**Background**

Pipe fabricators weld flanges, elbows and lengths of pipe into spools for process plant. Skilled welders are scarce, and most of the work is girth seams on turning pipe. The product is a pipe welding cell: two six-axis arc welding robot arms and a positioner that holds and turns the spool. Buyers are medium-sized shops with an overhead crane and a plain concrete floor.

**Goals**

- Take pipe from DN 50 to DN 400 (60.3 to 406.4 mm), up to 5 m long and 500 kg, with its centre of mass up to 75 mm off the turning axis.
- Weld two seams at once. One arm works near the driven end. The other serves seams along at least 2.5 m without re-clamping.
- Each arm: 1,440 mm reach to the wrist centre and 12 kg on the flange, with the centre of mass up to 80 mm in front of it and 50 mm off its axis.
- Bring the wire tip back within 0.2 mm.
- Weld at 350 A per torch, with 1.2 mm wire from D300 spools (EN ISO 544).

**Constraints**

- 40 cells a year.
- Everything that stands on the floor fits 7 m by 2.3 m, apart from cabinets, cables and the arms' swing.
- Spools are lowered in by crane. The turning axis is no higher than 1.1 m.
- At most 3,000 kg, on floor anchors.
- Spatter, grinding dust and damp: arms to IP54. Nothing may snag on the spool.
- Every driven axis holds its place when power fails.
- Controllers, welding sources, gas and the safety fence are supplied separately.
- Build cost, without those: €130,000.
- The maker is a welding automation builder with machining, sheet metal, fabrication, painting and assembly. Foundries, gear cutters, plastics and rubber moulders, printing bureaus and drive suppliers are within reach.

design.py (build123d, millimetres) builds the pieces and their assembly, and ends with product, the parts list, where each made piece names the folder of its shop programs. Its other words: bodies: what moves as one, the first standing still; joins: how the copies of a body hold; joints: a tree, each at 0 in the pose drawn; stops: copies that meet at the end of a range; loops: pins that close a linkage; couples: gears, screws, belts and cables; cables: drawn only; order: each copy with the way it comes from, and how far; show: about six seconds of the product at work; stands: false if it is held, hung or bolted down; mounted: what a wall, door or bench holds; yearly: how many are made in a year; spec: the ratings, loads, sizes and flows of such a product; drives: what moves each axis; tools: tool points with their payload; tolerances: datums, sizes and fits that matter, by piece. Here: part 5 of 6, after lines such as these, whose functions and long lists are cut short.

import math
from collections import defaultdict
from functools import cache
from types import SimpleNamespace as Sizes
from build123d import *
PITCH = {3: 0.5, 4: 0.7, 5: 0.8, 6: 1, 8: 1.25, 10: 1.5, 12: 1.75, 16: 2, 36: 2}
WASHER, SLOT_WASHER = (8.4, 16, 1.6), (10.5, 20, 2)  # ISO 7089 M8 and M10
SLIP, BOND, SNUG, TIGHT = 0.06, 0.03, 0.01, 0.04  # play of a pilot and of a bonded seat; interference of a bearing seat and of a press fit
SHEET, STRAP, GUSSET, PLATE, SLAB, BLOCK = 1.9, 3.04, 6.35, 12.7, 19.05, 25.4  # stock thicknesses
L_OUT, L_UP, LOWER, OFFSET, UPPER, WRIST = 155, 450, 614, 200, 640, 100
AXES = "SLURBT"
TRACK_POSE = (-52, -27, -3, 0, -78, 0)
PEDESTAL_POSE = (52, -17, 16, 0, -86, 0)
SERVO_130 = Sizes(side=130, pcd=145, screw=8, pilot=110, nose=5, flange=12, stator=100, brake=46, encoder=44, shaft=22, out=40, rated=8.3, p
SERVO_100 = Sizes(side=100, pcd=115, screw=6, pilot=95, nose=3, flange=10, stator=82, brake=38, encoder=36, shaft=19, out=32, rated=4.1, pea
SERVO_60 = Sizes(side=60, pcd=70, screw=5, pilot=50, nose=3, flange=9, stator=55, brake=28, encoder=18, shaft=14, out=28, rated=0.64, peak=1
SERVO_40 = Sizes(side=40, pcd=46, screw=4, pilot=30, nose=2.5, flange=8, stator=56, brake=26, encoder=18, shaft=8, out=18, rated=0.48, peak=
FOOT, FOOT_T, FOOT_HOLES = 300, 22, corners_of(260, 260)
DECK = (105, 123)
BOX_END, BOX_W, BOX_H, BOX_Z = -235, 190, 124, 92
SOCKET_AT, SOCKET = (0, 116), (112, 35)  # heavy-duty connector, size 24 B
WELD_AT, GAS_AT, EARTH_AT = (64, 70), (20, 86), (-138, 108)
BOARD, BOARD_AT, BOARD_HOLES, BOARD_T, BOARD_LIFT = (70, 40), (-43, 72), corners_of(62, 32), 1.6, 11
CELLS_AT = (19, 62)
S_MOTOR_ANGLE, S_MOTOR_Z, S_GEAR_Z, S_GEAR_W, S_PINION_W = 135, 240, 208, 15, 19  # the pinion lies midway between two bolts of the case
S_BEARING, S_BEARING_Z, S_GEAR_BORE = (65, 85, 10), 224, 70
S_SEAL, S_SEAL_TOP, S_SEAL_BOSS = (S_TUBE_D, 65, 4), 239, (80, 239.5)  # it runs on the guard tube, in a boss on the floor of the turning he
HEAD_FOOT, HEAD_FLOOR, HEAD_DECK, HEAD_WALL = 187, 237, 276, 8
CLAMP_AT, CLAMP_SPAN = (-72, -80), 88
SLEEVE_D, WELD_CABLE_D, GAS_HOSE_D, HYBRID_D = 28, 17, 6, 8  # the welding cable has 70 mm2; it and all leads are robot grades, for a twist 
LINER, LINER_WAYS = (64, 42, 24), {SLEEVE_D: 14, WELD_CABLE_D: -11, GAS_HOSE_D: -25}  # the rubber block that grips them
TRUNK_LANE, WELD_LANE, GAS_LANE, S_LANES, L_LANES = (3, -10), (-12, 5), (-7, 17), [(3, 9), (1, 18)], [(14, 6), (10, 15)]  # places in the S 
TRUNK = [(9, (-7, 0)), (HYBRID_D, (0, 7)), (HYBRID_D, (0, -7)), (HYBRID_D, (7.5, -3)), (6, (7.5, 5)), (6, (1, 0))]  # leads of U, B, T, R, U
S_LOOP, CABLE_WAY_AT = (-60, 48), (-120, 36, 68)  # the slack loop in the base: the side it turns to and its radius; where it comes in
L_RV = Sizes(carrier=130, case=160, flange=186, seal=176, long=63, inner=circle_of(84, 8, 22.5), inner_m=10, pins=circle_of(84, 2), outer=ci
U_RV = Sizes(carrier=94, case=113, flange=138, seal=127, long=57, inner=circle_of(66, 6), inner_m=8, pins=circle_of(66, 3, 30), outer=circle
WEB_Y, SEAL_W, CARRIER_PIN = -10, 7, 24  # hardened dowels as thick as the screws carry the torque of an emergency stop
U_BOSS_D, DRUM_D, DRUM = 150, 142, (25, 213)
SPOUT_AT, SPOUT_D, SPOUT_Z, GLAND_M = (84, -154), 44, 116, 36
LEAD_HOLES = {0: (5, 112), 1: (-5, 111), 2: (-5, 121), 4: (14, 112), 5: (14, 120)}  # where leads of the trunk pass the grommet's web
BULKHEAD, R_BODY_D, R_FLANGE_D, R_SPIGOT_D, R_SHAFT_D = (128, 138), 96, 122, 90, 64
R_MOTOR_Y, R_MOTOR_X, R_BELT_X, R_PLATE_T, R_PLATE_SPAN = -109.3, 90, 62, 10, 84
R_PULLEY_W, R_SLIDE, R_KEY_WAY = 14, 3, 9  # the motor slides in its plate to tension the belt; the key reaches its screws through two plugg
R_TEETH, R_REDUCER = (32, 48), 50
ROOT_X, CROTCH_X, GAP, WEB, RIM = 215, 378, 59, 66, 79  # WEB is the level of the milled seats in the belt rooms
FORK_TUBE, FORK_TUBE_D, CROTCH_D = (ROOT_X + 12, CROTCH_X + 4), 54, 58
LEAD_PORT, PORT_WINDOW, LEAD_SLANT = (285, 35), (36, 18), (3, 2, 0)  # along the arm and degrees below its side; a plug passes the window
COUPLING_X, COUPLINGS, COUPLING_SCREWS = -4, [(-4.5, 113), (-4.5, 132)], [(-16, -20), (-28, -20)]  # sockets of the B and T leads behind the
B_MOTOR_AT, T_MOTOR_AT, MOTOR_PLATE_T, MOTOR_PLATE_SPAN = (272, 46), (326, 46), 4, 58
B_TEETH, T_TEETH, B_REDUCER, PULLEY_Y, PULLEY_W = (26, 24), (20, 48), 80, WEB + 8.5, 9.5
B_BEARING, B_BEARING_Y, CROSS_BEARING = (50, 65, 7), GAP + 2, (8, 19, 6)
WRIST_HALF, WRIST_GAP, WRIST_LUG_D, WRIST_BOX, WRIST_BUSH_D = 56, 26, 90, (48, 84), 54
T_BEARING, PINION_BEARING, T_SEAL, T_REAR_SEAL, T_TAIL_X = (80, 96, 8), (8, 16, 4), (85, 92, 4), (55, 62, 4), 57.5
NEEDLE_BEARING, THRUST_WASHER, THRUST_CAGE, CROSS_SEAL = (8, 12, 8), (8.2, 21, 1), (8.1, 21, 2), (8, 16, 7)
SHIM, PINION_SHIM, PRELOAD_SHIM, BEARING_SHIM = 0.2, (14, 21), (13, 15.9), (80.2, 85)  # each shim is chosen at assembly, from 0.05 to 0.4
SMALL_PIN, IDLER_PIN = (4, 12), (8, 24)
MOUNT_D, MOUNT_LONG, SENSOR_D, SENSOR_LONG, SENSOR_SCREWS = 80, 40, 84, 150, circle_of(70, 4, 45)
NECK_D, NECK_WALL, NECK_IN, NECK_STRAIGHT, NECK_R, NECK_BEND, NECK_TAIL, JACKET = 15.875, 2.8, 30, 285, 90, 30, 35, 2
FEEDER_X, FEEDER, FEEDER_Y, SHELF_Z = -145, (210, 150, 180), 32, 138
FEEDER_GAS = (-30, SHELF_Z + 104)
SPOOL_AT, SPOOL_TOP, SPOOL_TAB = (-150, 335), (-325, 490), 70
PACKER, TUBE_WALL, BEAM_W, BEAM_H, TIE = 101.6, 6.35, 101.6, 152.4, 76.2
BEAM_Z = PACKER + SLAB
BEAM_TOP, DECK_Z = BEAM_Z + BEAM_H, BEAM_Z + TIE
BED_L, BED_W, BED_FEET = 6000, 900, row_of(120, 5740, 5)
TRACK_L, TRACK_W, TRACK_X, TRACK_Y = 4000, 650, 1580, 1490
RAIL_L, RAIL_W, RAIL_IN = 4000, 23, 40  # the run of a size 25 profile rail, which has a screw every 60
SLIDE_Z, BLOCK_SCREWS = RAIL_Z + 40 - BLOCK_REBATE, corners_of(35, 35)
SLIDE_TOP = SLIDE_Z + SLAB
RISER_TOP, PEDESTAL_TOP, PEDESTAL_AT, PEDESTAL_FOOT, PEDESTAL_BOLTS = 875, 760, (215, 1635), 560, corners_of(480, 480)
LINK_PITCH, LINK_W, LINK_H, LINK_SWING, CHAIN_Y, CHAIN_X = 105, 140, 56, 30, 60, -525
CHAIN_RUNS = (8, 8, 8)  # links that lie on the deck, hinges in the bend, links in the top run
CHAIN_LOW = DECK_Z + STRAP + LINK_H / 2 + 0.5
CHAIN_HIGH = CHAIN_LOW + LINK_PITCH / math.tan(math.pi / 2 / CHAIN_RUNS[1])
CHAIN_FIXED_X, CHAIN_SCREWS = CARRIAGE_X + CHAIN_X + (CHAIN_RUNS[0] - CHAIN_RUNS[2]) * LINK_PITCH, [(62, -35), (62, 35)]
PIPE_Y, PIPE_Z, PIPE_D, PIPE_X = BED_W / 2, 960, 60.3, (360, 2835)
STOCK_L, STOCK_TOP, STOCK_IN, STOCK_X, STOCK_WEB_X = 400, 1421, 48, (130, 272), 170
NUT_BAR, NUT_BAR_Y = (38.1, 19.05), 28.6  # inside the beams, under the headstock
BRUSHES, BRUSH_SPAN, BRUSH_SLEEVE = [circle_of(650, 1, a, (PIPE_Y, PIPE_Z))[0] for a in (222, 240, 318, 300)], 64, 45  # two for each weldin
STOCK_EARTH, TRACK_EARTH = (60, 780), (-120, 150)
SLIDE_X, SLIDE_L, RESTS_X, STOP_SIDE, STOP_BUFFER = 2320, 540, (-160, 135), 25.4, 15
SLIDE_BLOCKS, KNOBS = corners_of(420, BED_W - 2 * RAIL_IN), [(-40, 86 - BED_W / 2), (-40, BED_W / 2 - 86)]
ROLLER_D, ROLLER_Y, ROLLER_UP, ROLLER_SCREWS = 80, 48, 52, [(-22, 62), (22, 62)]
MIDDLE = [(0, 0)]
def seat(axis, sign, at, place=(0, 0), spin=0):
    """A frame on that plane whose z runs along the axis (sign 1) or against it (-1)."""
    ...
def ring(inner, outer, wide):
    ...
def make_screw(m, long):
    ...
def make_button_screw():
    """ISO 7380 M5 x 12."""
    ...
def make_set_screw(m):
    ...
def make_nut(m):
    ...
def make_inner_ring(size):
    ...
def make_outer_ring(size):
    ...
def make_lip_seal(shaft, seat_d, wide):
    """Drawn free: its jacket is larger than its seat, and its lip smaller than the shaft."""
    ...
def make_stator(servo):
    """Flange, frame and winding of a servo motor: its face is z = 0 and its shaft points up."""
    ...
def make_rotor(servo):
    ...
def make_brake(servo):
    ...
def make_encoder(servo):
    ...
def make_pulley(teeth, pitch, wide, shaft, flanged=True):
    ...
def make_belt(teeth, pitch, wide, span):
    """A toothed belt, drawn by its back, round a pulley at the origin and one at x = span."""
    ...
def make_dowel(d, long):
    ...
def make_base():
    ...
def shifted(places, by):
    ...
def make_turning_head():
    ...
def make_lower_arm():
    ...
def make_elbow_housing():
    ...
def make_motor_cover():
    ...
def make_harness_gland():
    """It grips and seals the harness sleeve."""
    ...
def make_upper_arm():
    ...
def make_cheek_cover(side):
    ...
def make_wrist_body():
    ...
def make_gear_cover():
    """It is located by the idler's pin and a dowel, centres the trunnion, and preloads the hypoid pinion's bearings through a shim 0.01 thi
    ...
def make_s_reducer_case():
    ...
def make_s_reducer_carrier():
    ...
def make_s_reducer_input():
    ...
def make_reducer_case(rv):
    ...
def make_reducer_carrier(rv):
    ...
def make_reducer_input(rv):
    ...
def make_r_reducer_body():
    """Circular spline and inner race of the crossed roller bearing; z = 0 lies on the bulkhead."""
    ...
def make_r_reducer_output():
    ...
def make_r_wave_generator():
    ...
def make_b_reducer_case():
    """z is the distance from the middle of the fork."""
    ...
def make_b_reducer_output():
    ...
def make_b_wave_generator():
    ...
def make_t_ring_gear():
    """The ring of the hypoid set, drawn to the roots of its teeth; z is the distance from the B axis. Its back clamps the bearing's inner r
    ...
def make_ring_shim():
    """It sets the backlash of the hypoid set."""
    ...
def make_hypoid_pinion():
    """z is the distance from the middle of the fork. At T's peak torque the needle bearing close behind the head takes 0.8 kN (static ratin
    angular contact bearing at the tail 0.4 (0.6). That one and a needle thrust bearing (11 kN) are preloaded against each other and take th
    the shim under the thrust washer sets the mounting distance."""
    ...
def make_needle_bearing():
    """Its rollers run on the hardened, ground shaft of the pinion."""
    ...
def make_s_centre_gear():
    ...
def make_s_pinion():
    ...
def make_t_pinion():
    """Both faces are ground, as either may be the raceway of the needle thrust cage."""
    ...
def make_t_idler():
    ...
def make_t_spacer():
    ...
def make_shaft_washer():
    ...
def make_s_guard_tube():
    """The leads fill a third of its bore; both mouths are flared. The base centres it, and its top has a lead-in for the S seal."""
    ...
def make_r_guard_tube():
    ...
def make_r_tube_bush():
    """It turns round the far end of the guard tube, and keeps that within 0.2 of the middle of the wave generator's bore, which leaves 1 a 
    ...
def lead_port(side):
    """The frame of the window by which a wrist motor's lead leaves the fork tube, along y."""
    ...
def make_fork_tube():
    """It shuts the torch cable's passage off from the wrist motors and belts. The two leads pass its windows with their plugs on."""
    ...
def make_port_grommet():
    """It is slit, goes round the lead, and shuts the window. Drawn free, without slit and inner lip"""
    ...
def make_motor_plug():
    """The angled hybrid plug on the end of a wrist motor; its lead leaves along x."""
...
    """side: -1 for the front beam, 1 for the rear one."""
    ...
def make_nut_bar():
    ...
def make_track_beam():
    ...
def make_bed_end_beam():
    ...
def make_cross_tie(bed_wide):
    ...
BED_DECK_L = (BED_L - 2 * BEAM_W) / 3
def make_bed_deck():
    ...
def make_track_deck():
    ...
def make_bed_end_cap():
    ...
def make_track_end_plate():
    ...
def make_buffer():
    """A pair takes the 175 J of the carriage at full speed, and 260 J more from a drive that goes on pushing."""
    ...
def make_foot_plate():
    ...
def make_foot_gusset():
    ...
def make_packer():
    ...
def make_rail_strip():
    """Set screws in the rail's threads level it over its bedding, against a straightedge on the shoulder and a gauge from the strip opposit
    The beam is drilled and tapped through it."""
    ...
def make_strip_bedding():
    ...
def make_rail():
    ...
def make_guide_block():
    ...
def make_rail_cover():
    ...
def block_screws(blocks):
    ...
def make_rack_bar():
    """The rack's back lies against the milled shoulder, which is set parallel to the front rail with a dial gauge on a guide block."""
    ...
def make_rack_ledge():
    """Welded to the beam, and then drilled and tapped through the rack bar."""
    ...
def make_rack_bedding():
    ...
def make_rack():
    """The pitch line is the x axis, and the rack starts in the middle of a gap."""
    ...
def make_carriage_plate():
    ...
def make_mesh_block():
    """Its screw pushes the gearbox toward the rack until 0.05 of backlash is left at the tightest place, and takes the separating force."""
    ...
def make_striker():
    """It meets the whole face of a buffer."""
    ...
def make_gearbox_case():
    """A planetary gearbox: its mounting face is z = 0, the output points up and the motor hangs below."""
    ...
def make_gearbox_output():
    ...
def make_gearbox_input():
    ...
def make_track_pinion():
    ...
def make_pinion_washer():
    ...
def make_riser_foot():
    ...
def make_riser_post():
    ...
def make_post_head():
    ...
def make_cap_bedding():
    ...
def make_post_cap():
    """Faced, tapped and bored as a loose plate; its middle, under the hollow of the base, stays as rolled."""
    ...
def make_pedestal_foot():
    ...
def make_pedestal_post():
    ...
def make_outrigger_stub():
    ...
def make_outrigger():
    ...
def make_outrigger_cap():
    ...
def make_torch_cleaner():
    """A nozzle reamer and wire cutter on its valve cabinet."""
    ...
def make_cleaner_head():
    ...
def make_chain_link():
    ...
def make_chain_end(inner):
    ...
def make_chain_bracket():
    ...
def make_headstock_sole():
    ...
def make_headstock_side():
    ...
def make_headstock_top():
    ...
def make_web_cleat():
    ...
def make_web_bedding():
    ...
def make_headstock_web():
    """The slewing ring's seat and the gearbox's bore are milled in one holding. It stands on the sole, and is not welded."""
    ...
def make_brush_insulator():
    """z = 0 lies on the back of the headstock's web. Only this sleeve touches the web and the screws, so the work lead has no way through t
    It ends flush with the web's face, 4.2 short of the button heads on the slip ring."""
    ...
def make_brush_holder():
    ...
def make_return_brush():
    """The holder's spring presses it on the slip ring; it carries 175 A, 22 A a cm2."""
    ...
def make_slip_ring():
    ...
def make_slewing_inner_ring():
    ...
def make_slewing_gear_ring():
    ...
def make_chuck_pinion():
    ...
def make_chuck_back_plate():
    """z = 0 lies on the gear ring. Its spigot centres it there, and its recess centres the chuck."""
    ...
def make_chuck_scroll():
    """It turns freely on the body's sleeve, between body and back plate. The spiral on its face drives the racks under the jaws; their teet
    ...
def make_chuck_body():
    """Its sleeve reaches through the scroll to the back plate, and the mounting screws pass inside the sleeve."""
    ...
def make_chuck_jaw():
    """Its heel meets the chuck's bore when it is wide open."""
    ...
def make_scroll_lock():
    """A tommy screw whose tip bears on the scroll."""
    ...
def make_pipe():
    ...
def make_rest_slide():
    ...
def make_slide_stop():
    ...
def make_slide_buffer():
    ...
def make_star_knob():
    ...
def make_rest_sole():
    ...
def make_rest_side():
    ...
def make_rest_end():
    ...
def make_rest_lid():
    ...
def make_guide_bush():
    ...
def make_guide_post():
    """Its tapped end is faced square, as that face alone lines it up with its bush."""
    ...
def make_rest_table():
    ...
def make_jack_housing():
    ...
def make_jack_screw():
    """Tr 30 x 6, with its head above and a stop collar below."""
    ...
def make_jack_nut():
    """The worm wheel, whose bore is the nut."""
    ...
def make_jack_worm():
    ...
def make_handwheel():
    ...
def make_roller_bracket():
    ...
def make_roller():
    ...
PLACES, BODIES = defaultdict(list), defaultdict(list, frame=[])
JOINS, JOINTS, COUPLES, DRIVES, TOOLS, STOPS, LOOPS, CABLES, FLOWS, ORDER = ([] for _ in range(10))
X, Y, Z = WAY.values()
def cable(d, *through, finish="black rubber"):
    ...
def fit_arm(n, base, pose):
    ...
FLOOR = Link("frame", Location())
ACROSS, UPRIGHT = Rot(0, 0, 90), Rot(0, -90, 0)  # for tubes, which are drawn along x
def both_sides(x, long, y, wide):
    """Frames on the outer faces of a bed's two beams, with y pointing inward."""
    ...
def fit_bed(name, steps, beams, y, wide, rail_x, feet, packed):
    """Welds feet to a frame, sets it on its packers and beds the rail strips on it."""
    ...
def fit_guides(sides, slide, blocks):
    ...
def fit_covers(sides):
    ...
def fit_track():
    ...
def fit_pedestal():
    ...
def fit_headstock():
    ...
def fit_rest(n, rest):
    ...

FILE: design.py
def fit_positioner():
    steps, beam_z = [], BEAM_Z + BEAM_H / 2
    beams = [FLOOR.fit(steps, "Front bed beam", Pos(0, BEAM_W / 2, beam_z))]
    ends = [FLOOR.fit(steps, "Bed end beam", Pos(x, BEAM_W, beam_z) * ACROSS, Y, weld=beams) for x in (BEAM_W / 2, BED_L - BEAM_W / 2)]
    ties = [FLOOR.fit(steps, "Bed tie", Pos(BEAM_W + k * BED_DECK_L / 2, BEAM_W, BEAM_Z + TIE / 2) * ACROSS, Y, weld=beams) for k in range(1, 6)]
    beams.append(FLOOR.fit(steps, "Rear bed beam", Pos(0, BED_W - BEAM_W / 2, beam_z), Y, weld=ends + ties))
    for k in range(3):
        FLOOR.fit(steps, "Bed deck", Pos(BEAM_W + (k + 0.5) * BED_DECK_L, BED_W / 2, DECK_Z), weld=ties[max(2 * k - 1, 0):2 * k + 2])
    for side, beam in zip(both_sides(0, STOCK_L, BED_W / 2, BED_W), beams):
        side.fit(steps, "Nut bar", Pos(0, NUT_BAR_Y, BEAM_TOP - TUBE_WALL - NUT_BAR[1] / 2), -Vector(side.way(X)), STOCK_L + 20, weld=beam)
    for x, sign in ((0, -1), (BED_L, 1)):
        FLOOR.fit(steps, "Bed end cap", seat("x", sign, x, (BED_W / 2, beam_z)), X * sign, weld=beams)
    stops_x = (BED_L - RAIL_L + STOP_SIDE / 2, BED_L - BEAM_W - STOP_SIDE)
    for x in stops_x:
        FLOOR.fit(steps, "Slide stop", Pos(x, 86, BEAM_TOP) * UPRIGHT, weld=beams[0])
    sides = fit_bed("positioner bed", steps, beams, BED_W / 2, BED_W, BED_L - RAIL_L, BED_FEET, BED_FEET[::2])
    stops = [FLOOR.fit(ORDER, "Slide buffer", seat("x", sign, x + sign * STOP_SIDE / 2, (86, SLIDE_Z + SLAB / 2)), X * sign) for x, sign in zip(stops_x, (1, -1))]
    reach = [x + sign * (STOP_BUFFER + (STOP_SIDE + SLIDE_L) / 2) - SLIDE_X for x, sign in zip(stops_x, (1, -1))]
    slide = FLOOR.joint("rests", "rest slide", Pos(SLIDE_X, BED_W / 2), X, "slide", range=reach, holds_by=["Star knob-1", beams[0]], after={"knob 1": 360, "knob 2": 360})
    fit_guides(sides, slide, SLIDE_BLOCKS)
    plate = slide.fit(ORDER, "Rest slide", Pos(0, 0, SLIDE_Z))
    slide.screws(ORDER, 6, 22, "z", 1, SLIDE_TOP, block_screws(SLIDE_BLOCKS))
    STOPS.extend({"joint": "rests", "at": at, "between": [plate, stop]} for at, stop in zip(reach, stops))
    fit_covers(sides)
    for n, (place, x) in enumerate(zip(KNOBS, RESTS_X), 1):
        slide.joint(f"knob {n}", f"knob {n}", Pos(*place, BEAM_TOP), Z, "screw", pitch=PITCH[10], range=[0, 50 * 360], comes_out=True).fit(ORDER, "Star knob")
        STOPS.append({"joint": f"knob {n}", "at": 0, "between": [f"Star knob-{n}", beams[n - 1]]})
        fit_rest(n, slide.moved(Pos(x, 0)))
    headstock = fit_headstock()
    headstock.chuck.fit(ORDER, "Pipe", Pos(0, 0, PIPE_X[0] - STOCK_WEB_X - BLOCK), Z, 2400)
    return headstock


HEADSTOCK, TRACK = fit_positioner(), fit_track()
ARMS = [fit_arm(1, TRACK.carriage.moved(Pos(0, 0, RISER_TOP)), TRACK_POSE), fit_arm(2, fit_pedestal(), PEDESTAL_POSE)]

# ================================================================ electrics
# The amplifiers, fuses, contactors and stop buttons stand in the controller cabinets, which are left out with the welding sources and gas bottles.
# Rails: motor power, 200 V three-phase from the amplifiers (peaks: 1300 W 28 A, 850 W 17 A, 200 W 6 A, 150 W 5 A); brakes, 24 V 3 A from the
#   brake outputs, which the two-channel stop circuit opens together with the motor contactors; encoders, 5 V 1 A; encoder backup, 3.6 V 1 mA from
#   the battery pack through the backup board; feeder and its gas valve, 24 V 4 A; shock sensor, 24 V 20 mA into a stop input; welding current, 350 A.
# Robot socket: 40 A contacts for the phases of S, L and U; 10 A for those of R, B and T, the brakes and the feeder; screened modules for the encoders.
# S axis: ten leads, the welding cable and the gas hose lie bare and untied in a loop in the base and rise through the S guard tube. They are free for
#   0.85 m, so that 170 degrees twist them by 200 degrees a metre.
# S and L motors: a power and brake lead (1.5 and 2.5 mm2) and an encoder lead each, from the robot socket through the S guard tube.
# U, R, B and T motors and feeder: the six leads of the trunk through the S guard tube, and from the clamp on in the grey sleeve to the gland of the elbow's
#   motor cover. U has two leads and the others one screened hybrid lead each (4 x 0.5 mm2, brake pair, encoder pairs). Those of B and T end in sockets
#   behind the elbow. From there two short leads, which twist with R and are changed whole with a plug on each end, pass the R guard tube and the fork
#   tube's windows, and have a loop long enough to be plugged at the motor's window before it goes in. The shock sensor has two cores of the torch cable.
# B and T couplings, 12 poles: three phases and earth; the brake pair; the encoder's 5 V pair, data pair and backup pair.
# Track motor and torch cleaner: leads from the drag chain. Chuck motor: leads along the floor.
# Welding current, in 70 mm2: welding socket, feeder, torch cable, power block, neck, diffuser, tip, arc, pipe, jaws, chuck, gear ring, slip ring,
#   two insulated brushes, work lead.
# Gas: union, hose, the feeder's valve, torch cable, power block, neck, diffuser, nozzle.
# Earth: each arm, the headstock and the track have a lead of 6 mm2 on a screw of its own.
# The cell works behind a fence whose doors lie in the stop circuit; it belongs to the site.
# The plugs on the other leads' ends are not drawn
EARTH = "#7fa51c plastic"
UP, DOWN, FORE, AFT, LEFT, RIGHT = (0, 0, 1), (0, 0, -1), (1, 0, 0), (-1, 0, 0), (0, 1, 0), (0, -1, 0)


def power_socket(motor):
    return motor.case.via((0, motor.servo.side / 2 + 5, 12 - motor.servo.stator), UP)


def signal_socket(motor):
    servo = motor.servo
    return motor.case.via((0, 0.46 * servo.side, -servo.stator - servo.brake - 0.6 * servo.encoder), RIGHT)


def bends(frame, *arcs):
    """Frames along a bundle that runs along z, through arcs (side it turns to, radius, angle); negative angles trace it backward."""
    frames = [frame]
    for toward, radius, angle in arcs:
        start, centre, count = frames[-1], Rot(0, 0, toward) * Pos(radius, 0), math.ceil(abs(angle) / 30)
        frames += [start * centre * Rot(0, angle * (k + 1) / count, 0) * centre.inverse() for k in range(count)]
    return frames


def laid(link, frames, lane=(0, 0)):
    return [link.moved(frame).via((*lane, 0), UP) for frame in frames]


def gripped(liner, d, way):
    return [liner.via((LINER_WAYS[d], way * k * LINER[2] / 2, LINER[1] / 2), (0, way, 0)) for k in (-1, 1)]


def through_s(arm, lane, *terminal):
    """From the robot socket or a terminal of its own, through the cable way, round the loop and up the guard tube."""
    toward, radius = S_LOOP
    loop = bends(Pos(-3, 0, DECK[0]), (toward, radius, -90), (toward + 90, radius, toward - 180))[::-1]
    socket, way = (Location(place, loop[0].orientation) for place in ((BOX_END + 11, 24, SOCKET_AT[1]), CABLE_WAY_AT))
    start = [arm.base.via(point, FORE) for point in terminal] or laid(arm.base, [socket], lane)
    return *start, *laid(arm.base, [way, *loop], lane), arm.head.via((*lane, S_MOTOR_Z - 10), UP)

def wire_arm(arm):
    base, head, lower, elbow, upper, wrist, flange = arm.base, arm.head, arm.lower, arm.elbow, arm.upper, arm.wrist, arm.flange
    cable(9, *through_s(arm, S_LANES[0]), head.via((-6, 22, 380), (0.5, 1, 0.7)), power_socket(arm.s_motor))
    cable(6, *through_s(arm, S_LANES[1]), head.via((26, 72, 316), (0.3, 1, 0.6)), signal_socket(arm.s_motor))
    cable(10, *through_s(arm, L_LANES[0]), head.via((30, 76, 346), (0.2, 1, 0.6)), head.via((44, 152, 386), (0.4, 1, 1)), power_socket(arm.l_motor))
    cable(6, *through_s(arm, L_LANES[1]), head.via((46, 70, 322), (0.3, 1, 0.5)), head.via((60, 184, 410), (0, 0.2, 1)), signal_socket(arm.l_motor))
    for up, colour in ((1.25, "red"), (-1.25, "black")):
        cable(2, base.via((BOX_END + 56, CELLS_AT[0], CELLS_AT[1] + up), FORE), base.via((BOX_END + 72, -6, 62 + up), RIGHT),
              base.via((BOX_END + 20, BOARD_AT[0] - 20, BOARD_AT[1] + 8 + up), AFT), finish=f"{colour} plastic")
    for y, z in ((-22, BOARD_AT[1] + 8), (-28, BOARD_AT[1] - 6)):
        cable(3, base.via((BOX_END + 20, BOARD_AT[0] + 20, z), FORE), base.via((BOX_END + 42, y, 92), UP), base.via((BOX_END + 11, y, SOCKET_AT[1] - 8), AFT))
    clamp_z = HEAD_DECK + GUSSET + LINER[1] / 2
    trunk = bends(Pos(*TRUNK_LANE, clamp_z - 40), (202, 40, 90), (292, 40, 68))
    trunk.append(Location((CLAMP_AT[0] + LINER_WAYS[SLEEVE_D], CLAMP_AT[1], clamp_z), trunk[-1].orientation))
    for d, place in TRUNK:
        cable(d, *through_s(arm, *shifted([place], TRUNK_LANE)), *laid(head, trunk, place))
    # The sleeve has 810 round the shoulder, so that it bends on 3.5 diameters at the end of L's range, and 500 in a bow beside the elbow, where U's range needs 430.
    cable(SLEEVE_D, *gripped(arm.clamp, SLEEVE_D, -1), head.via((148, -186, 279), (1, 0.18, 0.14)), lower.via((63, -140, 23), (-0.24, -0.05, 1)), *gripped(arm.guard, SLEEVE_D, 1),
          lower.via((-44, -219, 527), (0.3, -0.45, 1)), elbow.via((34, -209, -6), (1, 0.65, 0.35)), *(elbow.via((*SPOUT_AT, SPOUT_Z + z), UP) for z in (-26, 18)), finish="#5a5b5e rubber")
    cable(WELD_CABLE_D, *through_s(arm, WELD_LANE, (BOX_END + 17, *WELD_AT)), head.via((-35, 0, 285), (-1, -0.35, 0.85)), *gripped(arm.clamp, WELD_CABLE_D, -1), head.via((33, -186, 344), (1, 0.35, -0.25)),
          lower.via((14, -189, 31), (-0.3, -1, 1)), *gripped(arm.guard, WELD_CABLE_D, 1), lower.via((-38, -141, 546), (0.6, 0, 1)), elbow.via((35, -115, 73), (0.25, 0.5, 1)), elbow.via((FEEDER_X + 28, -22, SHELF_Z + 30), AFT))
    cable(GAS_HOSE_D, *through_s(arm, GAS_LANE, (BOX_END + 17, *GAS_AT), (BOX_END + 40, *GAS_AT)), head.via((-54, -4, 313), (-1, -0.6, 0.15)), *gripped(arm.clamp, GAS_HOSE_D, -1), head.via((-36, -196, 354), (0.85, -1, 0.35)),
          lower.via((33, -228, 33), (-0.4, 0.25, 1)), *gripped(arm.guard, GAS_HOSE_D, 1), lower.via((-26, -169, 591), (0.8, 0.15, 1)), elbow.via((-21, -91, 194), (-1, 1, 1)), elbow.via((FEEDER_X + 16, *FEEDER_GAS), AFT))

    def spout(lead):
        """The thicker a lead, the deeper in the sleeve's mouth its bend starts."""
        d, place = TRUNK[lead]
        return elbow.via((*shifted([place], SPOUT_AT)[0], SPOUT_Z + 35 - 3 * d), UP)

    def through_neck(lead, lane, row):
        """From the gland through the R motor's room and the neck, and out by the grommet."""
        y, z = LEAD_HOLES[lead]
        return spout(lead), elbow.via((95 + 8.5 * lane, -114, 157 + 4.5 * row), (0.2, 1, -0.3)), *(elbow.via((105 + 8.5 * lane, at, 157 + 4.5 * row), LEFT) for at in (-76, -44)), elbow.via((56, y, z), AFT), elbow.via((40, y, z), AFT)

    cable(HYBRID_D, spout(3), elbow.via((123, -165, 171), (1, -0.4, 0.4)), signal_socket(arm.r_motor))
    for lead, lane, socket, y in ((0, 0, power_socket, 170), (4, 1, signal_socket, 196)):
        cable(TRUNK[lead][0], *through_neck(lead, lane, -1), elbow.via((-50 + 12 * lane, 70 + 10 * lane, 112 + 6 * lane), (-0.2, 1, -0.2)), elbow.via((-66 - 12 * lane, y, 44), DOWN), socket(arm.u_motor))
    cable(6, *through_neck(5, 1, 1), elbow.via((FEEDER_X + 28, 62, SHELF_Z + 30), AFT))
    loops = ([((336, 31, -24), FORE), ((361, 42, -2), (0, 0.5, 1)), ((336, 53, 20), AFT)], [((336, -38, -23), FORE), ((361, -41, 2), UP), ((353, -41, 21), (-1, 0, 1))])  # in the motor room
    for side, lead, coupling, motor, loop in zip((1, -1), (1, 2), arm.couplings, (arm.b_motor, arm.t_motor), loops):
        cable(HYBRID_D, *through_neck(lead, -1, -side), coupling.via((0, 0, -4), UP))
        cable(HYBRID_D, coupling.via((0, 0, 38), UP), elbow.via((COUPLING_X - 38, side * 14, OFFSET - 13), FORE), elbow.via((DRUM[0] - 10, side * 14, OFFSET - 13), FORE), upper.via((LEAD_PORT[0] - 26, side * 13, -9), FORE),
              upper.moved(lead_port(side)).via((0, FORK_TUBE_D / 2, 0), LEAD_SLANT), *(upper.via(*point) for point in loop), motor.plug.via((17, 0, 6), AFT))
    cable(20, elbow.via((FEEDER_X + 60, 0, OFFSET), FORE), upper.via((ROOT_X, 0, 0), FORE), upper.via((CROTCH_X, 0, 0), FORE), upper.via((UPPER - 90, 0, 30), FORE),  # the bow in the fork is the slack for B
          wrist.via((WRIST_BOX[0] + 10, 0, 0), FORE), flange.via((MOUNT_LONG - 3, 0, 0), FORE))
    neck = flange.moved(seat("x", 1, MOUNT_LONG + SENSOR_LONG - NECK_IN))
    tip = neck.moved(neck_end())
    cable(3.6, flange.via((MOUNT_LONG - 3, 0, 0), FORE), neck.via((0, 0, NECK_STRAIGHT), UP), tip.via((0, 0, -NECK_TAIL), UP), tip.via((0, 0, 34), UP), finish="steel")
    bight = (-1060, -950)[arm.n - 1]  # of the wire conduit
    cable(9, head.via((*CONDUIT_AT, SPOOL_TOP[1] + 34), UP), head.via((-500, 180, 712), AFT), head.via((bight / 2 - 200, 160, 605), (-1, 0, -0.6)), head.via((bight + 100, 130, 490), AFT),
          head.via((bight, 110, 600), UP), elbow.via((FEEDER_X - FEEDER[0] - 26, 0, OFFSET), FORE))


def wire_cell():
    carriage, end = TRACK.carriage, TRACK.carriage.moved(Pos(CHAIN_X, CHAIN_Y, CHAIN_HIGH))

    def chained(y):
        return FLOOR.via((CHAIN_FIXED_X + 300, TRACK_Y + CHAIN_Y + y, CHAIN_LOW), AFT), *(link.via((LINK_PITCH / 2, -y, 0), FORE) for link in TRACK.links), end.via((10, y, 0), FORE)

    base, fixed, lug = ARMS[0].base, ARMS[1].base, (EARTH_AT[0] - 24, EARTH_AT[1], FOOT_T + 3.5)
    cable(24, *chained(-28), base.via((-420, 10, -16), (0.3, 0, 1)), base.via((BOX_END - STRAP - 78, *SOCKET_AT), FORE))
    cable(WELD_CABLE_D, *chained(2), base.via((-410, 62, -30), (0.4, 0, 1)), base.via((BOX_END - STRAP - 56, *WELD_AT), FORE))
    cable(GAS_HOSE_D, *chained(-11), base.via((-416, 36, -20), (0.3, 0, 1)), base.via((BOX_END - STRAP - 18, *GAS_AT), FORE))
    cable(5, *chained(14), base.via((-380, 92, -40), (1, 0.1, 1)), base.via(lug, FORE), finish=EARTH)
    cable(5, fixed.via((-520, 108, 2.5 - PEDESTAL_TOP), FORE), fixed.via((-310, 108, -560), (0.2, 0, 1)), fixed.via((-210, 108, -40), UP), fixed.via(lug, FORE), finish=EARTH)
    for k, (y, z) in enumerate(BRUSHES[::2]):  # each work lead, and its link to the second brush
        cable(WELD_CABLE_D, FLOOR.via((-420, 940 + 40 * k, WELD_CABLE_D / 2), (1, -1, 0)), FLOOR.via((-50, y + 180 * (1 - k), 300), UP), FLOOR.via((STOCK_WEB_X - 36, y, z), FORE))
        other = BRUSHES[2 * k + 1]
        along = (0, other[0] - y, other[1] - z)
        cable(12, FLOOR.via((STOCK_WEB_X - 30, y + along[1] / 10, z + along[2] / 10), along), FLOOR.via((STOCK_WEB_X - 30, other[0] - along[1] / 10, other[1] - along[2] / 10), along))
    cable(5, FLOOR.via((-420, 1060, 2.5), (1, -1, 0)), FLOOR.via((-70, STOCK_EARTH[1] + 20, 180), UP), HEADSTOCK.earth.via((-75, 0, 6), FORE), HEADSTOCK.earth.via((-24, 0, 3.5), FORE), finish=EARTH)
    cable(5, FLOOR.via((TRACK_X - 300, TRACK_Y + 200, 2.5), (1, -1, 0)), FLOOR.via((TRACK_X - 90, TRACK_Y - 90, 2.5), (1, -1, 0)), TRACK.earth.via((-24, 0, 3.5), FORE), finish=EARTH)
    cable(5, *chained(-44), end.via((200, -44, 8), FORE), carriage.via((-160, -150, 750), (0, -1, -0.6)), carriage.via((0, -230, 706), (1, -0.4, 0)), carriage.via((600, -300, 740), (1, 0, 0.4)), TRACK.cleaner.via((100, 70, 135), UP))
    for d, y, socket in ((10, 24, power_socket), (7, 40, signal_socket)):
        cable(d, *chained(y), end.via((110 + y, -30, 6), RIGHT), carriage.via((-330, -130, 720), (1, -0.3, -0.8)), socket(TRACK.motor))
    cable(8, *chained(-52), end.via((200, -52, 0), FORE), carriage.via((-160, -150, 740), (0, -1, -0.6)), carriage.via((220, -330, 560), FORE), carriage.via((700, -270, 660), (1, 0, 0.8)), TRACK.cleaner.via((120, 100, 135), UP), finish="#d8324a plastic")
    for d, y, socket in ((10, 420, power_socket), (7, 480, signal_socket)):
        cable(d, FLOOR.via((-500, y + 400, d / 2), (1, -1, 0)), FLOOR.via((-160, y, 200), UP), socket(HEADSTOCK.motor))


for each in ARMS:
    wire_arm(each)
wire_cell()

ABOVE_SEAM = [(-135.8, 26.2, 1.4, 25, -42.8, -50.2), (40.5, 36.9, 27.1, -25, -61.6, 56.4)]
ON_SEAM = [(-133.2, 27.5, -10.8, 25, -25.6, -41.6), (38.4, 32.6, 7, -25, -41.6, 49.6)]
RUN_LINKS = 5


def arms_at(poses, share=1):
    return {f"{letter}{n}": share * (angle - drawn) for n, pose, start in zip((1, 2), poses, (TRACK_POSE, PEDESTAL_POSE)) for letter, angle, drawn in zip(AXES, pose, start)}


def run_to(links):
    lying, bent, _ = CHAIN_RUNS
    in_bend = lambda k, laid: lying + laid <= k < lying + laid + bent
    chain = {f"chain {k + 1}": 180 / bent * (in_bend(k, links) - in_bend(k, 0)) for k in range(len(TRACK.links)) if not in_bend(k, 0) or not in_bend(k, RUN_LINKS)}
    return {"move": {"track": -2 * links * LINK_PITCH, **chain, **arms_at(ABOVE_SEAM, links / RUN_LINKS)}, "seconds": 0.35, "steady": True}


ROLLING = {f"{hand} roller {n}": -360 * side * PIPE_D / ROLLER_D for side, hand in ((1, "rear"), (-1, "front")) for n in (1, 2)}
SHOW = [
    *map(run_to, range(1, RUN_LINKS + 1)),
    {"move": arms_at(ON_SEAM), "seconds": 0.6},
    {"move": {"chuck": 360, **ROLLING}, "seconds": 3, "steady": True},
    {"move": arms_at(ABOVE_SEAM), "seconds": 0.6},
    *map(run_to, reversed(range(RUN_LINKS))),
]


def copies(piece, shape):
    return [shape.moved(place) for place in PLACES[piece]]


if __name__ == "__main__":
    assembly = Compound(children=[
        *copies("Base", make_base()),  # Base
        *copies("Turning head", make_turning_head()),  # Turning head
        *copies("Lower arm", make_lower_arm()),  # Lower arm
        *copies("Elbow housing", make_elbow_housing()),  # Elbow housing
        *copies("Motor cover", make_motor_cover()),  # Motor cover
        *copies("Upper arm", make_upper_arm()),  # Upper arm
        *copies("Wrist body", make_wrist_body()),  # Wrist body
        *copies("Left cheek cover", make_cheek_cover(1)),  # Left cheek cover
        *copies("Right cheek cover", make_cheek_cover(-1)),  # Right cheek cover
        *copies("Rear cover", make_rear_cover()),  # Rear cover
        *copies("Elbow cap", make_elbow_cap()),  # Elbow cap
        *copies("Bearing retainer", make_bearing_retainer()),  # Bearing retainer
        *copies("R motor plate", make_r_motor_plate()),  # R motor plate
        *copies("Wrist motor plate", make_wrist_motor_plate()),  # Wrist motor plate
        *copies("R guard tube", make_r_guard_tube()),  # R guard tube
        *copies("R tube bush", make_r_tube_bush()),  # R tube bush
        *copies("S guard tube", make_s_guard_tube()),  # S guard tube
        *copies("Fork tube", make_fork_tube()),  # Fork tube
        *copies("Fork grommet", make_fork_grommet()),  # Fork grommet
        *copies("Port grommet", make_port_grommet()),  # Port grommet
        *copies("Lead socket", make_lead_socket()),  # Lead socket
        *copies("Coupling nut", make_coupling_nut()),  # Coupling nut
        *copies("Lead plug", make_lead_plug()),  # Lead plug
        *copies("S centre gear", make_s_centre_gear()),  # S centre gear
        *copies("S pinion", make_s_pinion()),  # S pinion
        *copies("T pinion", make_t_pinion()),  # T pinion
        *copies("T ring gear", make_t_ring_gear()),  # T ring gear
        *copies("Hypoid pinion", make_hypoid_pinion()),  # Hypoid pinion
        *copies("Needle bearing", make_needle_bearing()),  # Needle bearing
        *copies("Thrust washer", ring(*THRUST_WASHER)),  # Thrust washer
        *copies("Thrust cage", ring(*THRUST_CAGE)),  # Thrust cage
        *copies("Pinion shim", ring(*PINION_SHIM, SHIM)),  # Pinion shim
        *copies("Preload shim", ring(*PRELOAD_SHIM, SHIM)),  # Preload shim
        *copies("Ring shim", make_ring_shim()),  # Ring shim
        *copies("Bearing shim", ring(*BEARING_SHIM, SHIM)),  # Bearing shim
        *copies("T idler", make_t_idler()),  # T idler
        *copies("Gear cover", make_gear_cover()),  # Gear cover
        *copies("Track pinion", make_track_pinion()),  # Track pinion
        *copies("Chuck pinion", make_chuck_pinion()),  # Chuck pinion
        *copies("Trunnion", make_trunnion()),  # Trunnion
        *copies("Cross shaft", make_cross_shaft()),  # Cross shaft
        *copies("T spacer", make_t_spacer()),  # T spacer
        *copies("Tool flange", make_tool_flange()),  # Tool flange
        *copies("Shaft washer", make_shaft_washer()),  # Shaft washer
        *copies("Pinion washer", make_pinion_washer()),  # Pinion washer
        *copies("Stop pad", make_stop_pad()),  # Stop pad
        *copies("Harness clamp", make_harness_clamp()),  # Harness clamp
        *copies("Coupling bracket", make_coupling_bracket()),  # Coupling bracket
        *copies("Head cover", make_head_cover()),  # Head cover
        *copies("Harness guard", make_harness_guard()),  # Harness guard
        *copies("Connector plate", make_connector_plate()),  # Connector plate
        *copies("Side shipping bracket", make_side_shipping_bracket()),  # Side shipping bracket
        *copies("Bracket spacer", make_bracket_spacer()),  # Bracket spacer
        *copies("Rear shipping bracket", make_rear_shipping_bracket()),  # Rear shipping bracket
        *copies("Rail cover", make_rail_cover()),  # Rail cover
        *copies("Feeder shelf", make_feeder_shelf()),  # Feeder shelf
        *copies("Feeder gusset", make_feeder_gusset()),  # Feeder gusset
        *copies("Spool arm", make_spool_arm()),  # Spool arm
        *copies("Spool hub", make_spool_hub()),  # Spool hub
        *copies("Spool spindle", make_spool_spindle()),  # Spool spindle
        *copies("Spool nut", make_spool_nut()),  # Spool nut
        *copies("Torch mount", make_torch_mount()),  # Torch mount
        *copies("Torch neck", make_torch_neck()),  # Torch neck
        *copies("Neck plug", make_neck_plug()),  # Neck plug
        *copies("Neck jacket", make_neck_jacket()),  # Neck jacket
        *copies("Nozzle insulator", make_nozzle_insulator()),  # Nozzle insulator
        *copies("Gas diffuser", make_gas_diffuser()),  # Gas diffuser
        *copies("Backup board", make_backup_board()),  # Backup board
        *copies("Front bed beam", make_bed_beam(-1)),  # Front bed beam
        *copies("Rear bed beam", make_bed_beam(1)),  # Rear bed beam
        *copies("Bed tie", make_cross_tie(BED_W)),  # Bed tie
        *copies("Track tie", make_cross_tie(TRACK_W)),  # Track tie
        *copies("Track beam", make_track_beam()),  # Track beam
        *copies("Bed end beam", make_bed_end_beam()),  # Bed end beam
        *copies("Bed deck", make_bed_deck()),  # Bed deck
        *copies("Track deck", make_track_deck()),  # Track deck
        *copies("Bed end cap", make_bed_end_cap()),  # Bed end cap
        *copies("Track end plate", make_track_end_plate()),  # Track end plate
        *copies("Foot plate", make_foot_plate()),  # Foot plate
        *copies("Foot gusset", make_foot_gusset()),  # Foot gusset
        *copies("Rail strip", make_rail_strip()),  # Rail strip
        *copies("Rack bar", make_rack_bar()),  # Rack bar
        *copies("Rack ledge", make_rack_ledge()),  # Rack ledge
        *copies("Slide stop", make_slide_stop()),  # Slide stop
        *copies("Riser foot", make_riser_foot()),  # Riser foot
        *copies("Riser post", make_riser_post()),  # Riser post
        *copies("Post cap", make_post_cap()),  # Post cap
        *copies("Post head", make_post_head()),  # Post head
        *copies("Pedestal foot", make_pedestal_foot()),  # Pedestal foot
        *copies("Pedestal post", make_pedestal_post()),  # Pedestal post
        *copies("Outrigger stub", make_outrigger_stub()),  # Outrigger stub
        *copies("Outrigger", make_outrigger()),  # Outrigger
        *copies("Outrigger cap", make_outrigger_cap()),  # Outrigger cap
        *copies("Chain bracket", make_chain_bracket()),  # Chain bracket
        *copies("Headstock sole", make_headstock_sole()),  # Headstock sole
        *copies("Headstock side", make_headstock_side()),  # Headstock side
        *copies("Headstock top", make_headstock_top()),  # Headstock top
        *copies("Headstock web", make_headstock_web()),  # Headstock web
        *copies("Web cleat", make_web_cleat()),  # Web cleat
        *copies("Packer", make_packer()),  # Packer
        *copies("Carriage plate", make_carriage_plate()),  # Carriage plate
        *copies("Mesh block", make_mesh_block()),  # Mesh block
        *copies("Striker", make_striker()),  # Striker
        *copies("Rest slide", make_rest_slide()),  # Rest slide
        *copies("Rest sole", make_rest_sole()),  # Rest sole
        *copies("Rest side", make_rest_side()),  # Rest side
        *copies("Rest end", make_rest_end()),  # Rest end
        *copies("Rest lid", make_rest_lid()),  # Rest lid
        *copies("Rest table", make_rest_table()),  # Rest table
        *copies("Guide post", make_guide_post()),  # Guide post
        *copies("Servo 130 stator", make_stator(SERVO_130)),  # Servo 130 stator
        *copies("Servo 130 rotor", make_rotor(SERVO_130)),  # Servo 130 rotor
        *copies("Servo 130 brake", make_brake(SERVO_130)),  # Servo 130 brake
        *copies("Servo 130 encoder", make_encoder(SERVO_130)),  # Servo 130 encoder
        *copies("Servo 100 stator", make_stator(SERVO_100)),  # Servo 100 stator
        *copies("Servo 100 rotor", make_rotor(SERVO_100)),  # Servo 100 rotor
        *copies("Servo 100 brake", make_brake(SERVO_100)),  # Servo 100 brake
        *copies("Servo 100 encoder", make_encoder(SERVO_100)),  # Servo 100 encoder
        *copies("Servo 60 stator", make_stator(SERVO_60)),  # Servo 60 stator
        *copies("Servo 60 rotor", make_rotor(SERVO_60)),  # Servo 60 rotor
        *copies("Servo 60 brake", make_brake(SERVO_60)),  # Servo 60 brake
        *copies("Servo 60 encoder", make_encoder(SERVO_60)),  # Servo 60 encoder
        *copies("Servo 40 stator", make_stator(SERVO_40)),  # Servo 40 stator
        *copies("Servo 40 rotor", make_rotor(SERVO_40)),  # Servo 40 rotor
        *copies("Servo 40 brake", make_brake(SERVO_40)),  # Servo 40 brake
        *copies("Servo 40 encoder", make_encoder(SERVO_40)),  # Servo 40 encoder
        *copies("Servo 40 plug", make_motor_plug()),  # Servo 40 plug
        *copies("S reducer case", make_s_reducer_case()),  # S reducer case
        *copies("S reducer carrier", make_s_reducer_carrier()),  # S reducer carrier
        *copies("S reducer input", make_s_reducer_input()),  # S reducer input
        *copies("L reducer case", make_reducer_case(L_RV)),  # L reducer case
        *copies("L reducer carrier", make_reducer_carrier(L_RV)),  # L reducer carrier
        *copies("L reducer input gear", make_reducer_input(L_RV)),  # L reducer input gear
        *copies("U reducer case", make_reducer_case(U_RV)),  # U reducer case
        *copies("U reducer carrier", make_reducer_carrier(U_RV)),  # U reducer carrier
        *copies("U reducer input gear", make_reducer_input(U_RV)),  # U reducer input gear
        *copies("R reducer body", make_r_reducer_body()),  # R reducer body
        *copies("R reducer output", make_r_reducer_output()),  # R reducer output
        *copies("R wave generator", make_r_wave_generator()),  # R wave generator
        *copies("B reducer case", make_b_reducer_case()),  # B reducer case
        *copies("B reducer output", make_b_reducer_output()),  # B reducer output
        *copies("B wave generator", make_b_wave_generator()),  # B wave generator
        *copies("S bearing outer ring", make_outer_ring(S_BEARING)),  # S bearing outer ring
        *copies("S bearing inner ring", make_inner_ring(S_BEARING)),  # S bearing inner ring
        *copies("B bearing outer ring", make_outer_ring(B_BEARING)),  # B bearing outer ring
        *copies("B bearing inner ring", make_inner_ring(B_BEARING)),  # B bearing inner ring
        *copies("T bearing outer ring", make_outer_ring(T_BEARING)),  # T bearing outer ring
        *copies("T bearing inner ring", make_inner_ring(T_BEARING)),  # T bearing inner ring
        *copies("Cross bearing outer ring", make_outer_ring(CROSS_BEARING)),  # Cross bearing outer ring
        *copies("Cross bearing inner ring", make_inner_ring(CROSS_BEARING)),  # Cross bearing inner ring
        *copies("Pinion bearing outer ring", make_outer_ring(PINION_BEARING)),  # Pinion bearing outer ring
        *copies("Pinion bearing inner ring", make_inner_ring(PINION_BEARING)),  # Pinion bearing inner ring
        *copies("S seal", make_lip_seal(*S_SEAL)),  # S seal
        *copies("L seal", make_lip_seal(L_RV.case - SLIP, L_RV.seal, SEAL_W)),  # L seal
        *copies("U seal", make_lip_seal(U_RV.case - SLIP, U_RV.seal, SEAL_W)),  # U seal
        *copies("R seal", make_lip_seal(R_FLANGE_D, R_FLANGE_D + 12, SEAL_W)),  # R seal
        *copies("T seal", make_lip_seal(*T_SEAL)),  # T seal
        *copies("T rear seal", make_lip_seal(*T_REAR_SEAL)),  # T rear seal
        *copies("Cross seal", make_lip_seal(*CROSS_SEAL)),  # Cross seal
        *copies("R motor pulley", make_pulley(R_TEETH[0], 5, R_PULLEY_W, SERVO_60.shaft)),  # R motor pulley
        *copies("R driven pulley", make_pulley(R_TEETH[1], 5, R_PULLEY_W, R_SHAFT_D, False)),  # R driven pulley
        *copies("B motor pulley", make_pulley(B_TEETH[0], 3, PULLEY_W, 8)),  # B motor pulley
        *copies("B driven pulley", make_pulley(B_TEETH[1], 3, PULLEY_W, 8, False)),  # B driven pulley
        *copies("T motor pulley", make_pulley(T_TEETH[0], 3, PULLEY_W, 8)),  # T motor pulley
        *copies("T driven pulley", make_pulley(T_TEETH[1], 3, PULLEY_W, 8, False)),  # T driven pulley
        *copies("R belt", make_belt(R_TEETH, 5, 12, -R_MOTOR_Y)),  # R belt
        *copies("B belt", make_belt(B_TEETH, 3, 9, math.dist(B_MOTOR_AT, (UPPER, 0)))),  # B belt
        *copies("T belt", make_belt(T_TEETH, 3, 9, math.dist(T_MOTOR_AT, (UPPER, 0)))),  # T belt
        *copies("Robot socket", make_robot_socket()),  # Robot socket
        *copies("Welding socket", make_welding_socket()),  # Welding socket
        *copies("Socket housing", make_socket_housing()),  # Socket housing
        *copies("Socket cup", make_socket_cup()),  # Socket cup
        *copies("Socket nut", make_socket_nut()),  # Socket nut
        *copies("Board pillar", make_board_pillar()),  # Board pillar
        *copies("Battery pack", make_battery_pack()),  # Battery pack
        *copies("Wire feeder", make_wire_feeder()),  # Wire feeder
        *copies("Conduit fitting", make_conduit_fitting()),  # Conduit fitting
        *copies("Shock sensor", make_shock_sensor()),  # Shock sensor
        *copies("Sensor boot", make_sensor_boot()),  # Sensor boot
        *copies("Power block", make_power_block()),  # Power block
        *copies("Contact tip", make_contact_tip()),  # Contact tip
        *copies("Gas nozzle", make_gas_nozzle()),  # Gas nozzle
        *copies("Nut M4", make_nut(4)),  # Nut M4
        *copies("Nut M6", make_nut(6)),  # Nut M6
        *copies("Nut M8", make_nut(8)),  # Nut M8
        *copies("Nut M16", make_nut(16)),  # Nut M16
        *copies("Set screw M3", make_set_screw(3)),  # Set screw M3
        *copies("Set screw M6", make_set_screw(6)),  # Set screw M6
        *copies("Set screw M8", make_set_screw(8)),  # Set screw M8
        *copies("Button screw M5x12", make_button_screw()),  # Button screw M5x12
        *copies("Grommet", make_grommet()),  # Grommet
        *copies("Harness gland", make_harness_gland()),  # Harness gland
        *copies("Clamp liner", make_clamp_liner()),  # Clamp liner
        *copies("Blanking plug", make_blanking_plug()),  # Blanking plug
        *copies("Washer", ring(*WASHER)),  # Washer
        *copies("Slot washer", ring(*SLOT_WASHER)),  # Slot washer
        *copies("Wrist bush", make_wrist_bush()),  # Wrist bush
        *copies("Gas union", make_gas_union()),  # Gas union
        *copies("Union nut", make_union_nut()),  # Union nut

        *copies("Earth lug", make_earth_lug()),  # Earth lug
        *copies("Brush holder", make_brush_holder()),  # Brush holder
        *copies("Return brush", make_return_brush()),  # Return brush
        *copies("Brush insulator", make_brush_insulator()),  # Brush insulator
        *copies("Slip ring", make_slip_ring()),  # Slip ring
        *copies("Slide buffer", make_slide_buffer()),  # Slide buffer
        *copies("Nut bar", make_nut_bar()),  # Nut bar
        *copies("Strip bedding", make_strip_bedding()),  # Strip bedding
        *copies("Rack bedding", make_rack_bedding()),  # Rack bedding
        *copies("Cap bedding", make_cap_bedding()),  # Cap bedding
        *copies("Web bedding", make_web_bedding()),  # Web bedding
        *copies("Dowel", make_dowel(12, 30)),  # Dowel
        *copies("L dowel", make_dowel(L_RV.inner_m, CARRIER_PIN)),  # L dowel
        *copies("U dowel", make_dowel(U_RV.inner_m, CARRIER_PIN)),  # U dowel
        *copies("Idler pin", make_dowel(*IDLER_PIN)),  # Idler pin
        *copies("Small dowel", make_dowel(*SMALL_PIN)),  # Small dowel
        *copies("Rail", make_rail()),  # Rail
        *copies("Guide block", make_guide_block()),  # Guide block
        *copies("Rack", make_rack()),  # Rack
        *copies("Buffer", make_buffer()),  # Buffer
        *copies("Gearbox case", make_gearbox_case()),  # Gearbox case
        *copies("Gearbox output", make_gearbox_output()),  # Gearbox output
        *copies("Gearbox input", make_gearbox_input()),  # Gearbox input
        *copies("Chain link", make_chain_link()),  # Chain link
        *copies("Chain fixed end", make_chain_end(True)),  # Chain fixed end
        *copies("Chain moving end", make_chain_end(False)),  # Chain moving end
        *copies("Torch cleaner", make_torch_cleaner()),  # Torch cleaner
        *copies("Cleaner head", make_cleaner_head()),  # Cleaner head
        *copies("Slewing inner ring", make_slewing_inner_ring()),  # Slewing inner ring
        *copies("Slewing gear ring", make_slewing_gear_ring()),  # Slewing gear ring
        *copies("Chuck scroll", make_chuck_scroll()),  # Chuck scroll
        *copies("Chuck body", make_chuck_body()),  # Chuck body
        *copies("Chuck jaw", make_chuck_jaw()),  # Chuck jaw
        *copies("Chuck back plate", make_chuck_back_plate()),  # Chuck back plate
        *copies("Scroll lock", make_scroll_lock()),  # Scroll lock
        *copies("Pipe", make_pipe()),  # Pipe
        *copies("Star knob", make_star_knob()),  # Star knob
        *copies("Guide bush", make_guide_bush()),  # Guide bush
        *copies("Jack housing", make_jack_housing()),  # Jack housing
        *copies("Jack screw", make_jack_screw()),  # Jack screw
        *copies("Jack nut", make_jack_nut()),  # Jack nut
        *copies("Jack worm", make_jack_worm()),  # Jack worm
        *copies("Handwheel", make_handwheel()),  # Handwheel
        *copies("Roller bracket", make_roller_bracket()),  # Roller bracket
        *copies("Roller", make_roller()),  # Roller
        *copies("Screw M3x6", make_screw(3, 6)),  # Screw M3x6
        *copies("Screw M3x10", make_screw(3, 10)),  # Screw M3x10
        *copies("Screw M3x12", make_screw(3, 12)),  # Screw M3x12
        *copies("Screw M4x10", make_screw(4, 10)),  # Screw M4x10
        *copies("Screw M4x12", make_screw(4, 12)),  # Screw M4x12
        *copies("Screw M4x30", make_screw(4, 30)),  # Screw M4x30
        *copies("Screw M4x40", make_screw(4, 40)),  # Screw M4x40
        *copies("Screw M5x8", make_screw(5, 8)),  # Screw M5x8
        *copies("Screw M5x10", make_screw(5, 10)),  # Screw M5x10
        *copies("Screw M5x12", make_screw(5, 12)),  # Screw M5x12
        *copies("Screw M5x16", make_screw(5, 16)),  # Screw M5x16
        *copies("Screw M5x18", make_screw(5, 18)),  # Screw M5x18
        *copies("Screw M5x20", make_screw(5, 20)),  # Screw M5x20
        *copies("Screw M5x30", make_screw(5, 30)),  # Screw M5x30
        *copies("Screw M5x35", make_screw(5, 35)),  # Screw M5x35
        *copies("Screw M6x8", make_screw(6, 8)),  # Screw M6x8
        *copies("Screw M6x10", make_screw(6, 10)),  # Screw M6x10
        *copies("Screw M6x12", make_screw(6, 12)),  # Screw M6x12
        *copies("Screw M6x16", make_screw(6, 16)),  # Screw M6x16
        *copies("Screw M6x18", make_screw(6, 18)),  # Screw M6x18
        *copies("Screw M6x20", make_screw(6, 20)),  # Screw M6x20
        *copies("Screw M6x22", make_screw(6, 22)),  # Screw M6x22
        *copies("Screw M6x30", make_screw(6, 30)),  # Screw M6x30
        *copies("Screw M6x35", make_screw(6, 35)),  # Screw M6x35
        *copies("Screw M6x60", make_screw(6, 60)),  # Screw M6x60
        *copies("Screw M6x100", make_screw(6, 100)),  # Screw M6x100
        *copies("Screw M8x16", make_screw(8, 16)),  # Screw M8x16
        *copies("Screw M8x20", make_screw(8, 20)),  # Screw M8x20
        *copies("Screw M8x25", make_screw(8, 25)),  # Screw M8x25
        *copies("Screw M8x30", make_screw(8, 30)),  # Screw M8x30
        *copies("Screw M8x40", make_screw(8, 40)),  # Screw M8x40
        *copies("Screw M8x55", make_screw(8, 55)),  # Screw M8x55
        *copies("Screw M10x25", make_screw(10, 25)),  # Screw M10x25
        *copies("Screw M10x30", make_screw(10, 30)),  # Screw M10x30
        *copies("Screw M10x35", make_screw(10, 35)),  # Screw M10x35
        *copies("Screw M12x25", make_screw(12, 25)),  # Screw M12x25
        *copies("Screw M12x30", make_screw(12, 30)),  # Screw M12x30
        *copies("Screw M12x45", make_screw(12, 45)),  # Screw M12x45
        *copies("Screw M12x50", make_screw(12, 50)),  # Screw M12x50
        *copies("Screw M12x120", make_screw(12, 120)),  # Screw M12x120
        *copies("Screw M16x40", make_screw(16, 40)),  # Screw M16x40
        *copies("Screw M16x45", make_screw(16, 45)),  # Screw M16x45
        *copies("Screw M16x50", make_screw(16, 50)),  # Screw M16x50
    ])


# ================================================================ product
IRON, CAST_ALLOY, ALLOY = "ductile iron", "aluminium A356", "aluminium 6061-T6"
STEEL, SHAFT_STEEL, GEAR_STEEL = "mild steel S235", "steel C45", "case-hardening steel 16MnCr5"
ARM_BLUE, BLUE, YELLOW, BLACK = "#0b35a3 paint", "#0a47b8 paint", "#e3a512 paint", "#141416 paint"
MOTOR_130, MOTOR_100, MOTOR_60, MOTOR_40 = (f"AC servo motor 200 V {watts} W, to {rpm} rpm, with shaft seal, 24 V brake, absolute encoder and keyed plugs"
                                            for watts, rpm in ((1300, 5000), (850, 5000), (200, 6000), (150, 6000)))
S_UNIT = "hollow cycloidal reducer 490 N m, 32.5:1, with main bearings and seals"
L_UNIT = "cycloidal reducer 600 N m, 120:1, with main bearings and input gear"
U_UNIT = "cycloidal reducer 245 N m, 106.7:1, with main bearings and input gear"
R_UNIT = "hollow strain wave reducer size 32, 50:1, with crossed roller bearing"
B_UNIT = "strain wave reducer size 17, 80:1, with crossed roller bearing"
T_UNIT = "hypoid reducer set 18:1, 40 N m: ring 84 x 55 and pinion shaft, case-hardened and lapped as a pair"
THRUST_UNIT = "needle thrust bearing AXK0821 with washer AS0821"
SENSOR_UNIT = "torch shock sensor 24 V with insulated 500 A power block, cable swivel and sealed, keyed neck socket"
SPOOL_UNIT = "insulated wire spool hub for D300 spools to 20 kg, with drive pin and adjustable friction brake"
WELD_UNIT = "welding current panel socket 400 A, EN 60974-12, in a keyed insulating housing, with plug"
GUIDE_UNIT = "linear guide HGR25: rail with two HGH25CA blocks"
GEARBOX_UNIT = "planetary gearbox size 160, 10:1, with slotted flange for pinion drives"
CHAIN_UNIT = "drag chain 45 x 115, pitch 105, with end brackets"
CLEANER_UNIT = "pneumatic torch cleaning station 24 V"
SLEW_UNIT = "slewing bearing with outer gear, module 5, 146 teeth"
CHUCK_UNIT = "three-jaw self-centring ring chuck 740, bore 480: hand scroll and rack jaws"
JACK_UNIT = "screw jack: worm gearbox 6:1 with lead screw Tr 30 x 6"
BRUSH_UNIT = "welding return brush 200 A: copper graphite, spring loaded, in its insulated cartridge holder"
ROLLER_UNIT = "pipe roller 80 x 72 in its bracket"


def made(folder, material, finish):
    return {"folder": folder, "material": material, "finish": finish}


def bought(name, finish, grams, threads=(), material=SHAFT_STEEL, **words):
    return {"bought": name, "finish": finish, "material": material, "grams": grams, "threads": list(threads), **words}


def thread(male, m, start, end, place=(0, 0), pitch=None):
    return {"male": male, "d": m, "pitch": pitch or PITCH[m], "from": [*place, start], "to": [*place, end]}


def female(m, mouth, floor, places=MIDDLE):
    return [thread(False, m, mouth, floor, place) for place in places]


def radial(m, mouth, floor, z):
    return [{**thread(False, m, 0, 0), "from": [mouth, 0, z], "to": [floor, 0, z]}]


product = {
    "name": "Pipe welding cell with two six-axis arc welding robot arms, a floor track and a positioner",
    "yearly": 40,
    "pieces": {
        "Base": made("base", IRON, ARM_BLUE),
        "Turning head": made("turning_head", IRON, ARM_BLUE),
        "Lower arm": made("lower_arm", IRON, ARM_BLUE),
        "Elbow housing": made("elbow_housing", CAST_ALLOY, ARM_BLUE),
        "Motor cover": made("motor_cover", CAST_ALLOY, ARM_BLUE),
        "Upper arm": made("upper_arm", CAST_ALLOY, ARM_BLUE),
        "Wrist body": made("wrist_body", CAST_ALLOY, ARM_BLUE),
        "Left cheek cover": made("left_cheek_cover", ALLOY, ARM_BLUE),
        "Right cheek cover": made("right_cheek_cover", ALLOY, ARM_BLUE),
        "Rear cover": made("rear_cover", ALLOY, ARM_BLUE),
        "Elbow cap": made("elbow_cap", ALLOY, ARM_BLUE),
        "Bearing retainer": made("bearing_retainer", ALLOY, ARM_BLUE),
        "R motor plate": made("r_motor_plate", ALLOY, "aluminium"),
        "Wrist motor plate": made("wrist_motor_plate", ALLOY, "aluminium"),
        "R guard tube": made("r_guard_tube", ALLOY, "aluminium"),
        "R tube bush": made("r_tube_bush", "acetal (POM)", "black plastic"),
        "S guard tube": made("s_guard_tube", SHAFT_STEEL, "steel"),
        "S centre gear": made("s_centre_gear", GEAR_STEEL, "steel"),
        "S pinion": made("s_pinion", GEAR_STEEL, "steel"),
        "T pinion": made("t_pinion", GEAR_STEEL, "steel"),
        "T idler": made("t_idler", GEAR_STEEL, "steel"),
        "Gear cover": made("gear_cover", ALLOY, ARM_BLUE),
        "Fork tube": made("fork_tube", "PA12", "black plastic"),
        "Neck plug": made("neck_plug", "brass C360", "brass"),
        "Slip ring": made("slip_ring", "copper", "copper"),
        "Track pinion": made("track_pinion", GEAR_STEEL, "steel"),
        "Chuck pinion": made("chuck_pinion", GEAR_STEEL, "steel"),
        "Trunnion": made("trunnion", SHAFT_STEEL, "steel"),
        "Cross shaft": made("cross_shaft", SHAFT_STEEL, "steel"),
        "T spacer": made("t_spacer", SHAFT_STEEL, "steel"),
        "Tool flange": made("tool_flange", SHAFT_STEEL, "steel"),
        "Shaft washer": made("shaft_washer", STEEL, "zinc steel"),
        "Pinion washer": made("pinion_washer", STEEL, "zinc steel"),
        "Stop pad": made("stop_pad", STEEL, "zinc steel"),
        "Harness clamp": made("harness_clamp", STEEL, "zinc steel"),
        "Coupling bracket": made("coupling_bracket", STEEL, "zinc steel"),
        "Head cover": made("head_cover", STEEL, ARM_BLUE),
        "Harness guard": made("harness_guard", STEEL, ARM_BLUE),
        "Connector plate": made("connector_plate", STEEL, ARM_BLUE),
        "Side shipping bracket": made("side_shipping_bracket", STEEL, YELLOW),
        "Bracket spacer": made("bracket_spacer", STEEL, YELLOW),
        "Rear shipping bracket": made("rear_shipping_bracket", STEEL, YELLOW),
        "Rail cover": made("rail_cover", STEEL, YELLOW),
        "Feeder shelf": made("feeder_shelf", STEEL, BLACK),
        "Feeder gusset": made("feeder_gusset", STEEL, BLACK),
        "Spool arm": made("spool_arm", STEEL, BLACK),
        "Torch mount": made("torch_mount", ALLOY, BLACK),
        "Torch neck": made("torch_neck", "copper", "copper"),
        "Gas diffuser": made("gas_diffuser", "brass C360", "brass"),
        "Backup board": made("backup_board", "FR4", "green plastic"),
        "Front bed beam": made("front_bed_beam", STEEL, BLUE),
        "Rear bed beam": made("rear_bed_beam", STEEL, BLUE),
        "Bed tie": made("bed_tie", STEEL, BLUE),
        "Track tie": made("track_tie", STEEL, BLUE),
        "Track beam": made("track_beam", STEEL, BLUE),
        "Bed end beam": made("bed_end_beam", STEEL, BLUE),
        "Bed deck": made("bed_deck", STEEL, BLUE),
        "Track deck": made("track_deck", STEEL, BLUE),
        "Bed end cap": made("bed_end_cap", STEEL, BLUE),
        "Track end plate": made("track_end_plate", STEEL, BLUE),
        "Foot plate": made("foot_plate", STEEL, BLUE),
        "Foot gusset": made("foot_gusset", STEEL, BLUE),
        "Rail strip": made("rail_strip", STEEL, BLUE),
        "Rack bar": made("rack_bar", STEEL, BLUE),
        "Rack ledge": made("rack_ledge", STEEL, BLUE),
        "Slide stop": made("slide_stop", STEEL, BLUE),
        "Riser foot": made("riser_foot", STEEL, BLUE),
        "Riser post": made("riser_post", STEEL, BLUE),
        "Post cap": made("post_cap", STEEL, BLUE),
        "Post head": made("post_head", STEEL, BLUE),
        "Pedestal foot": made("pedestal_foot", STEEL, BLUE),
        "Pedestal post": made("pedestal_post", STEEL, BLUE),
        "Outrigger stub": made("outrigger_stub", STEEL, BLUE),
        "Outrigger": made("outrigger", STEEL, BLUE),
        "Outrigger cap": made("outrigger_cap", STEEL, BLUE),
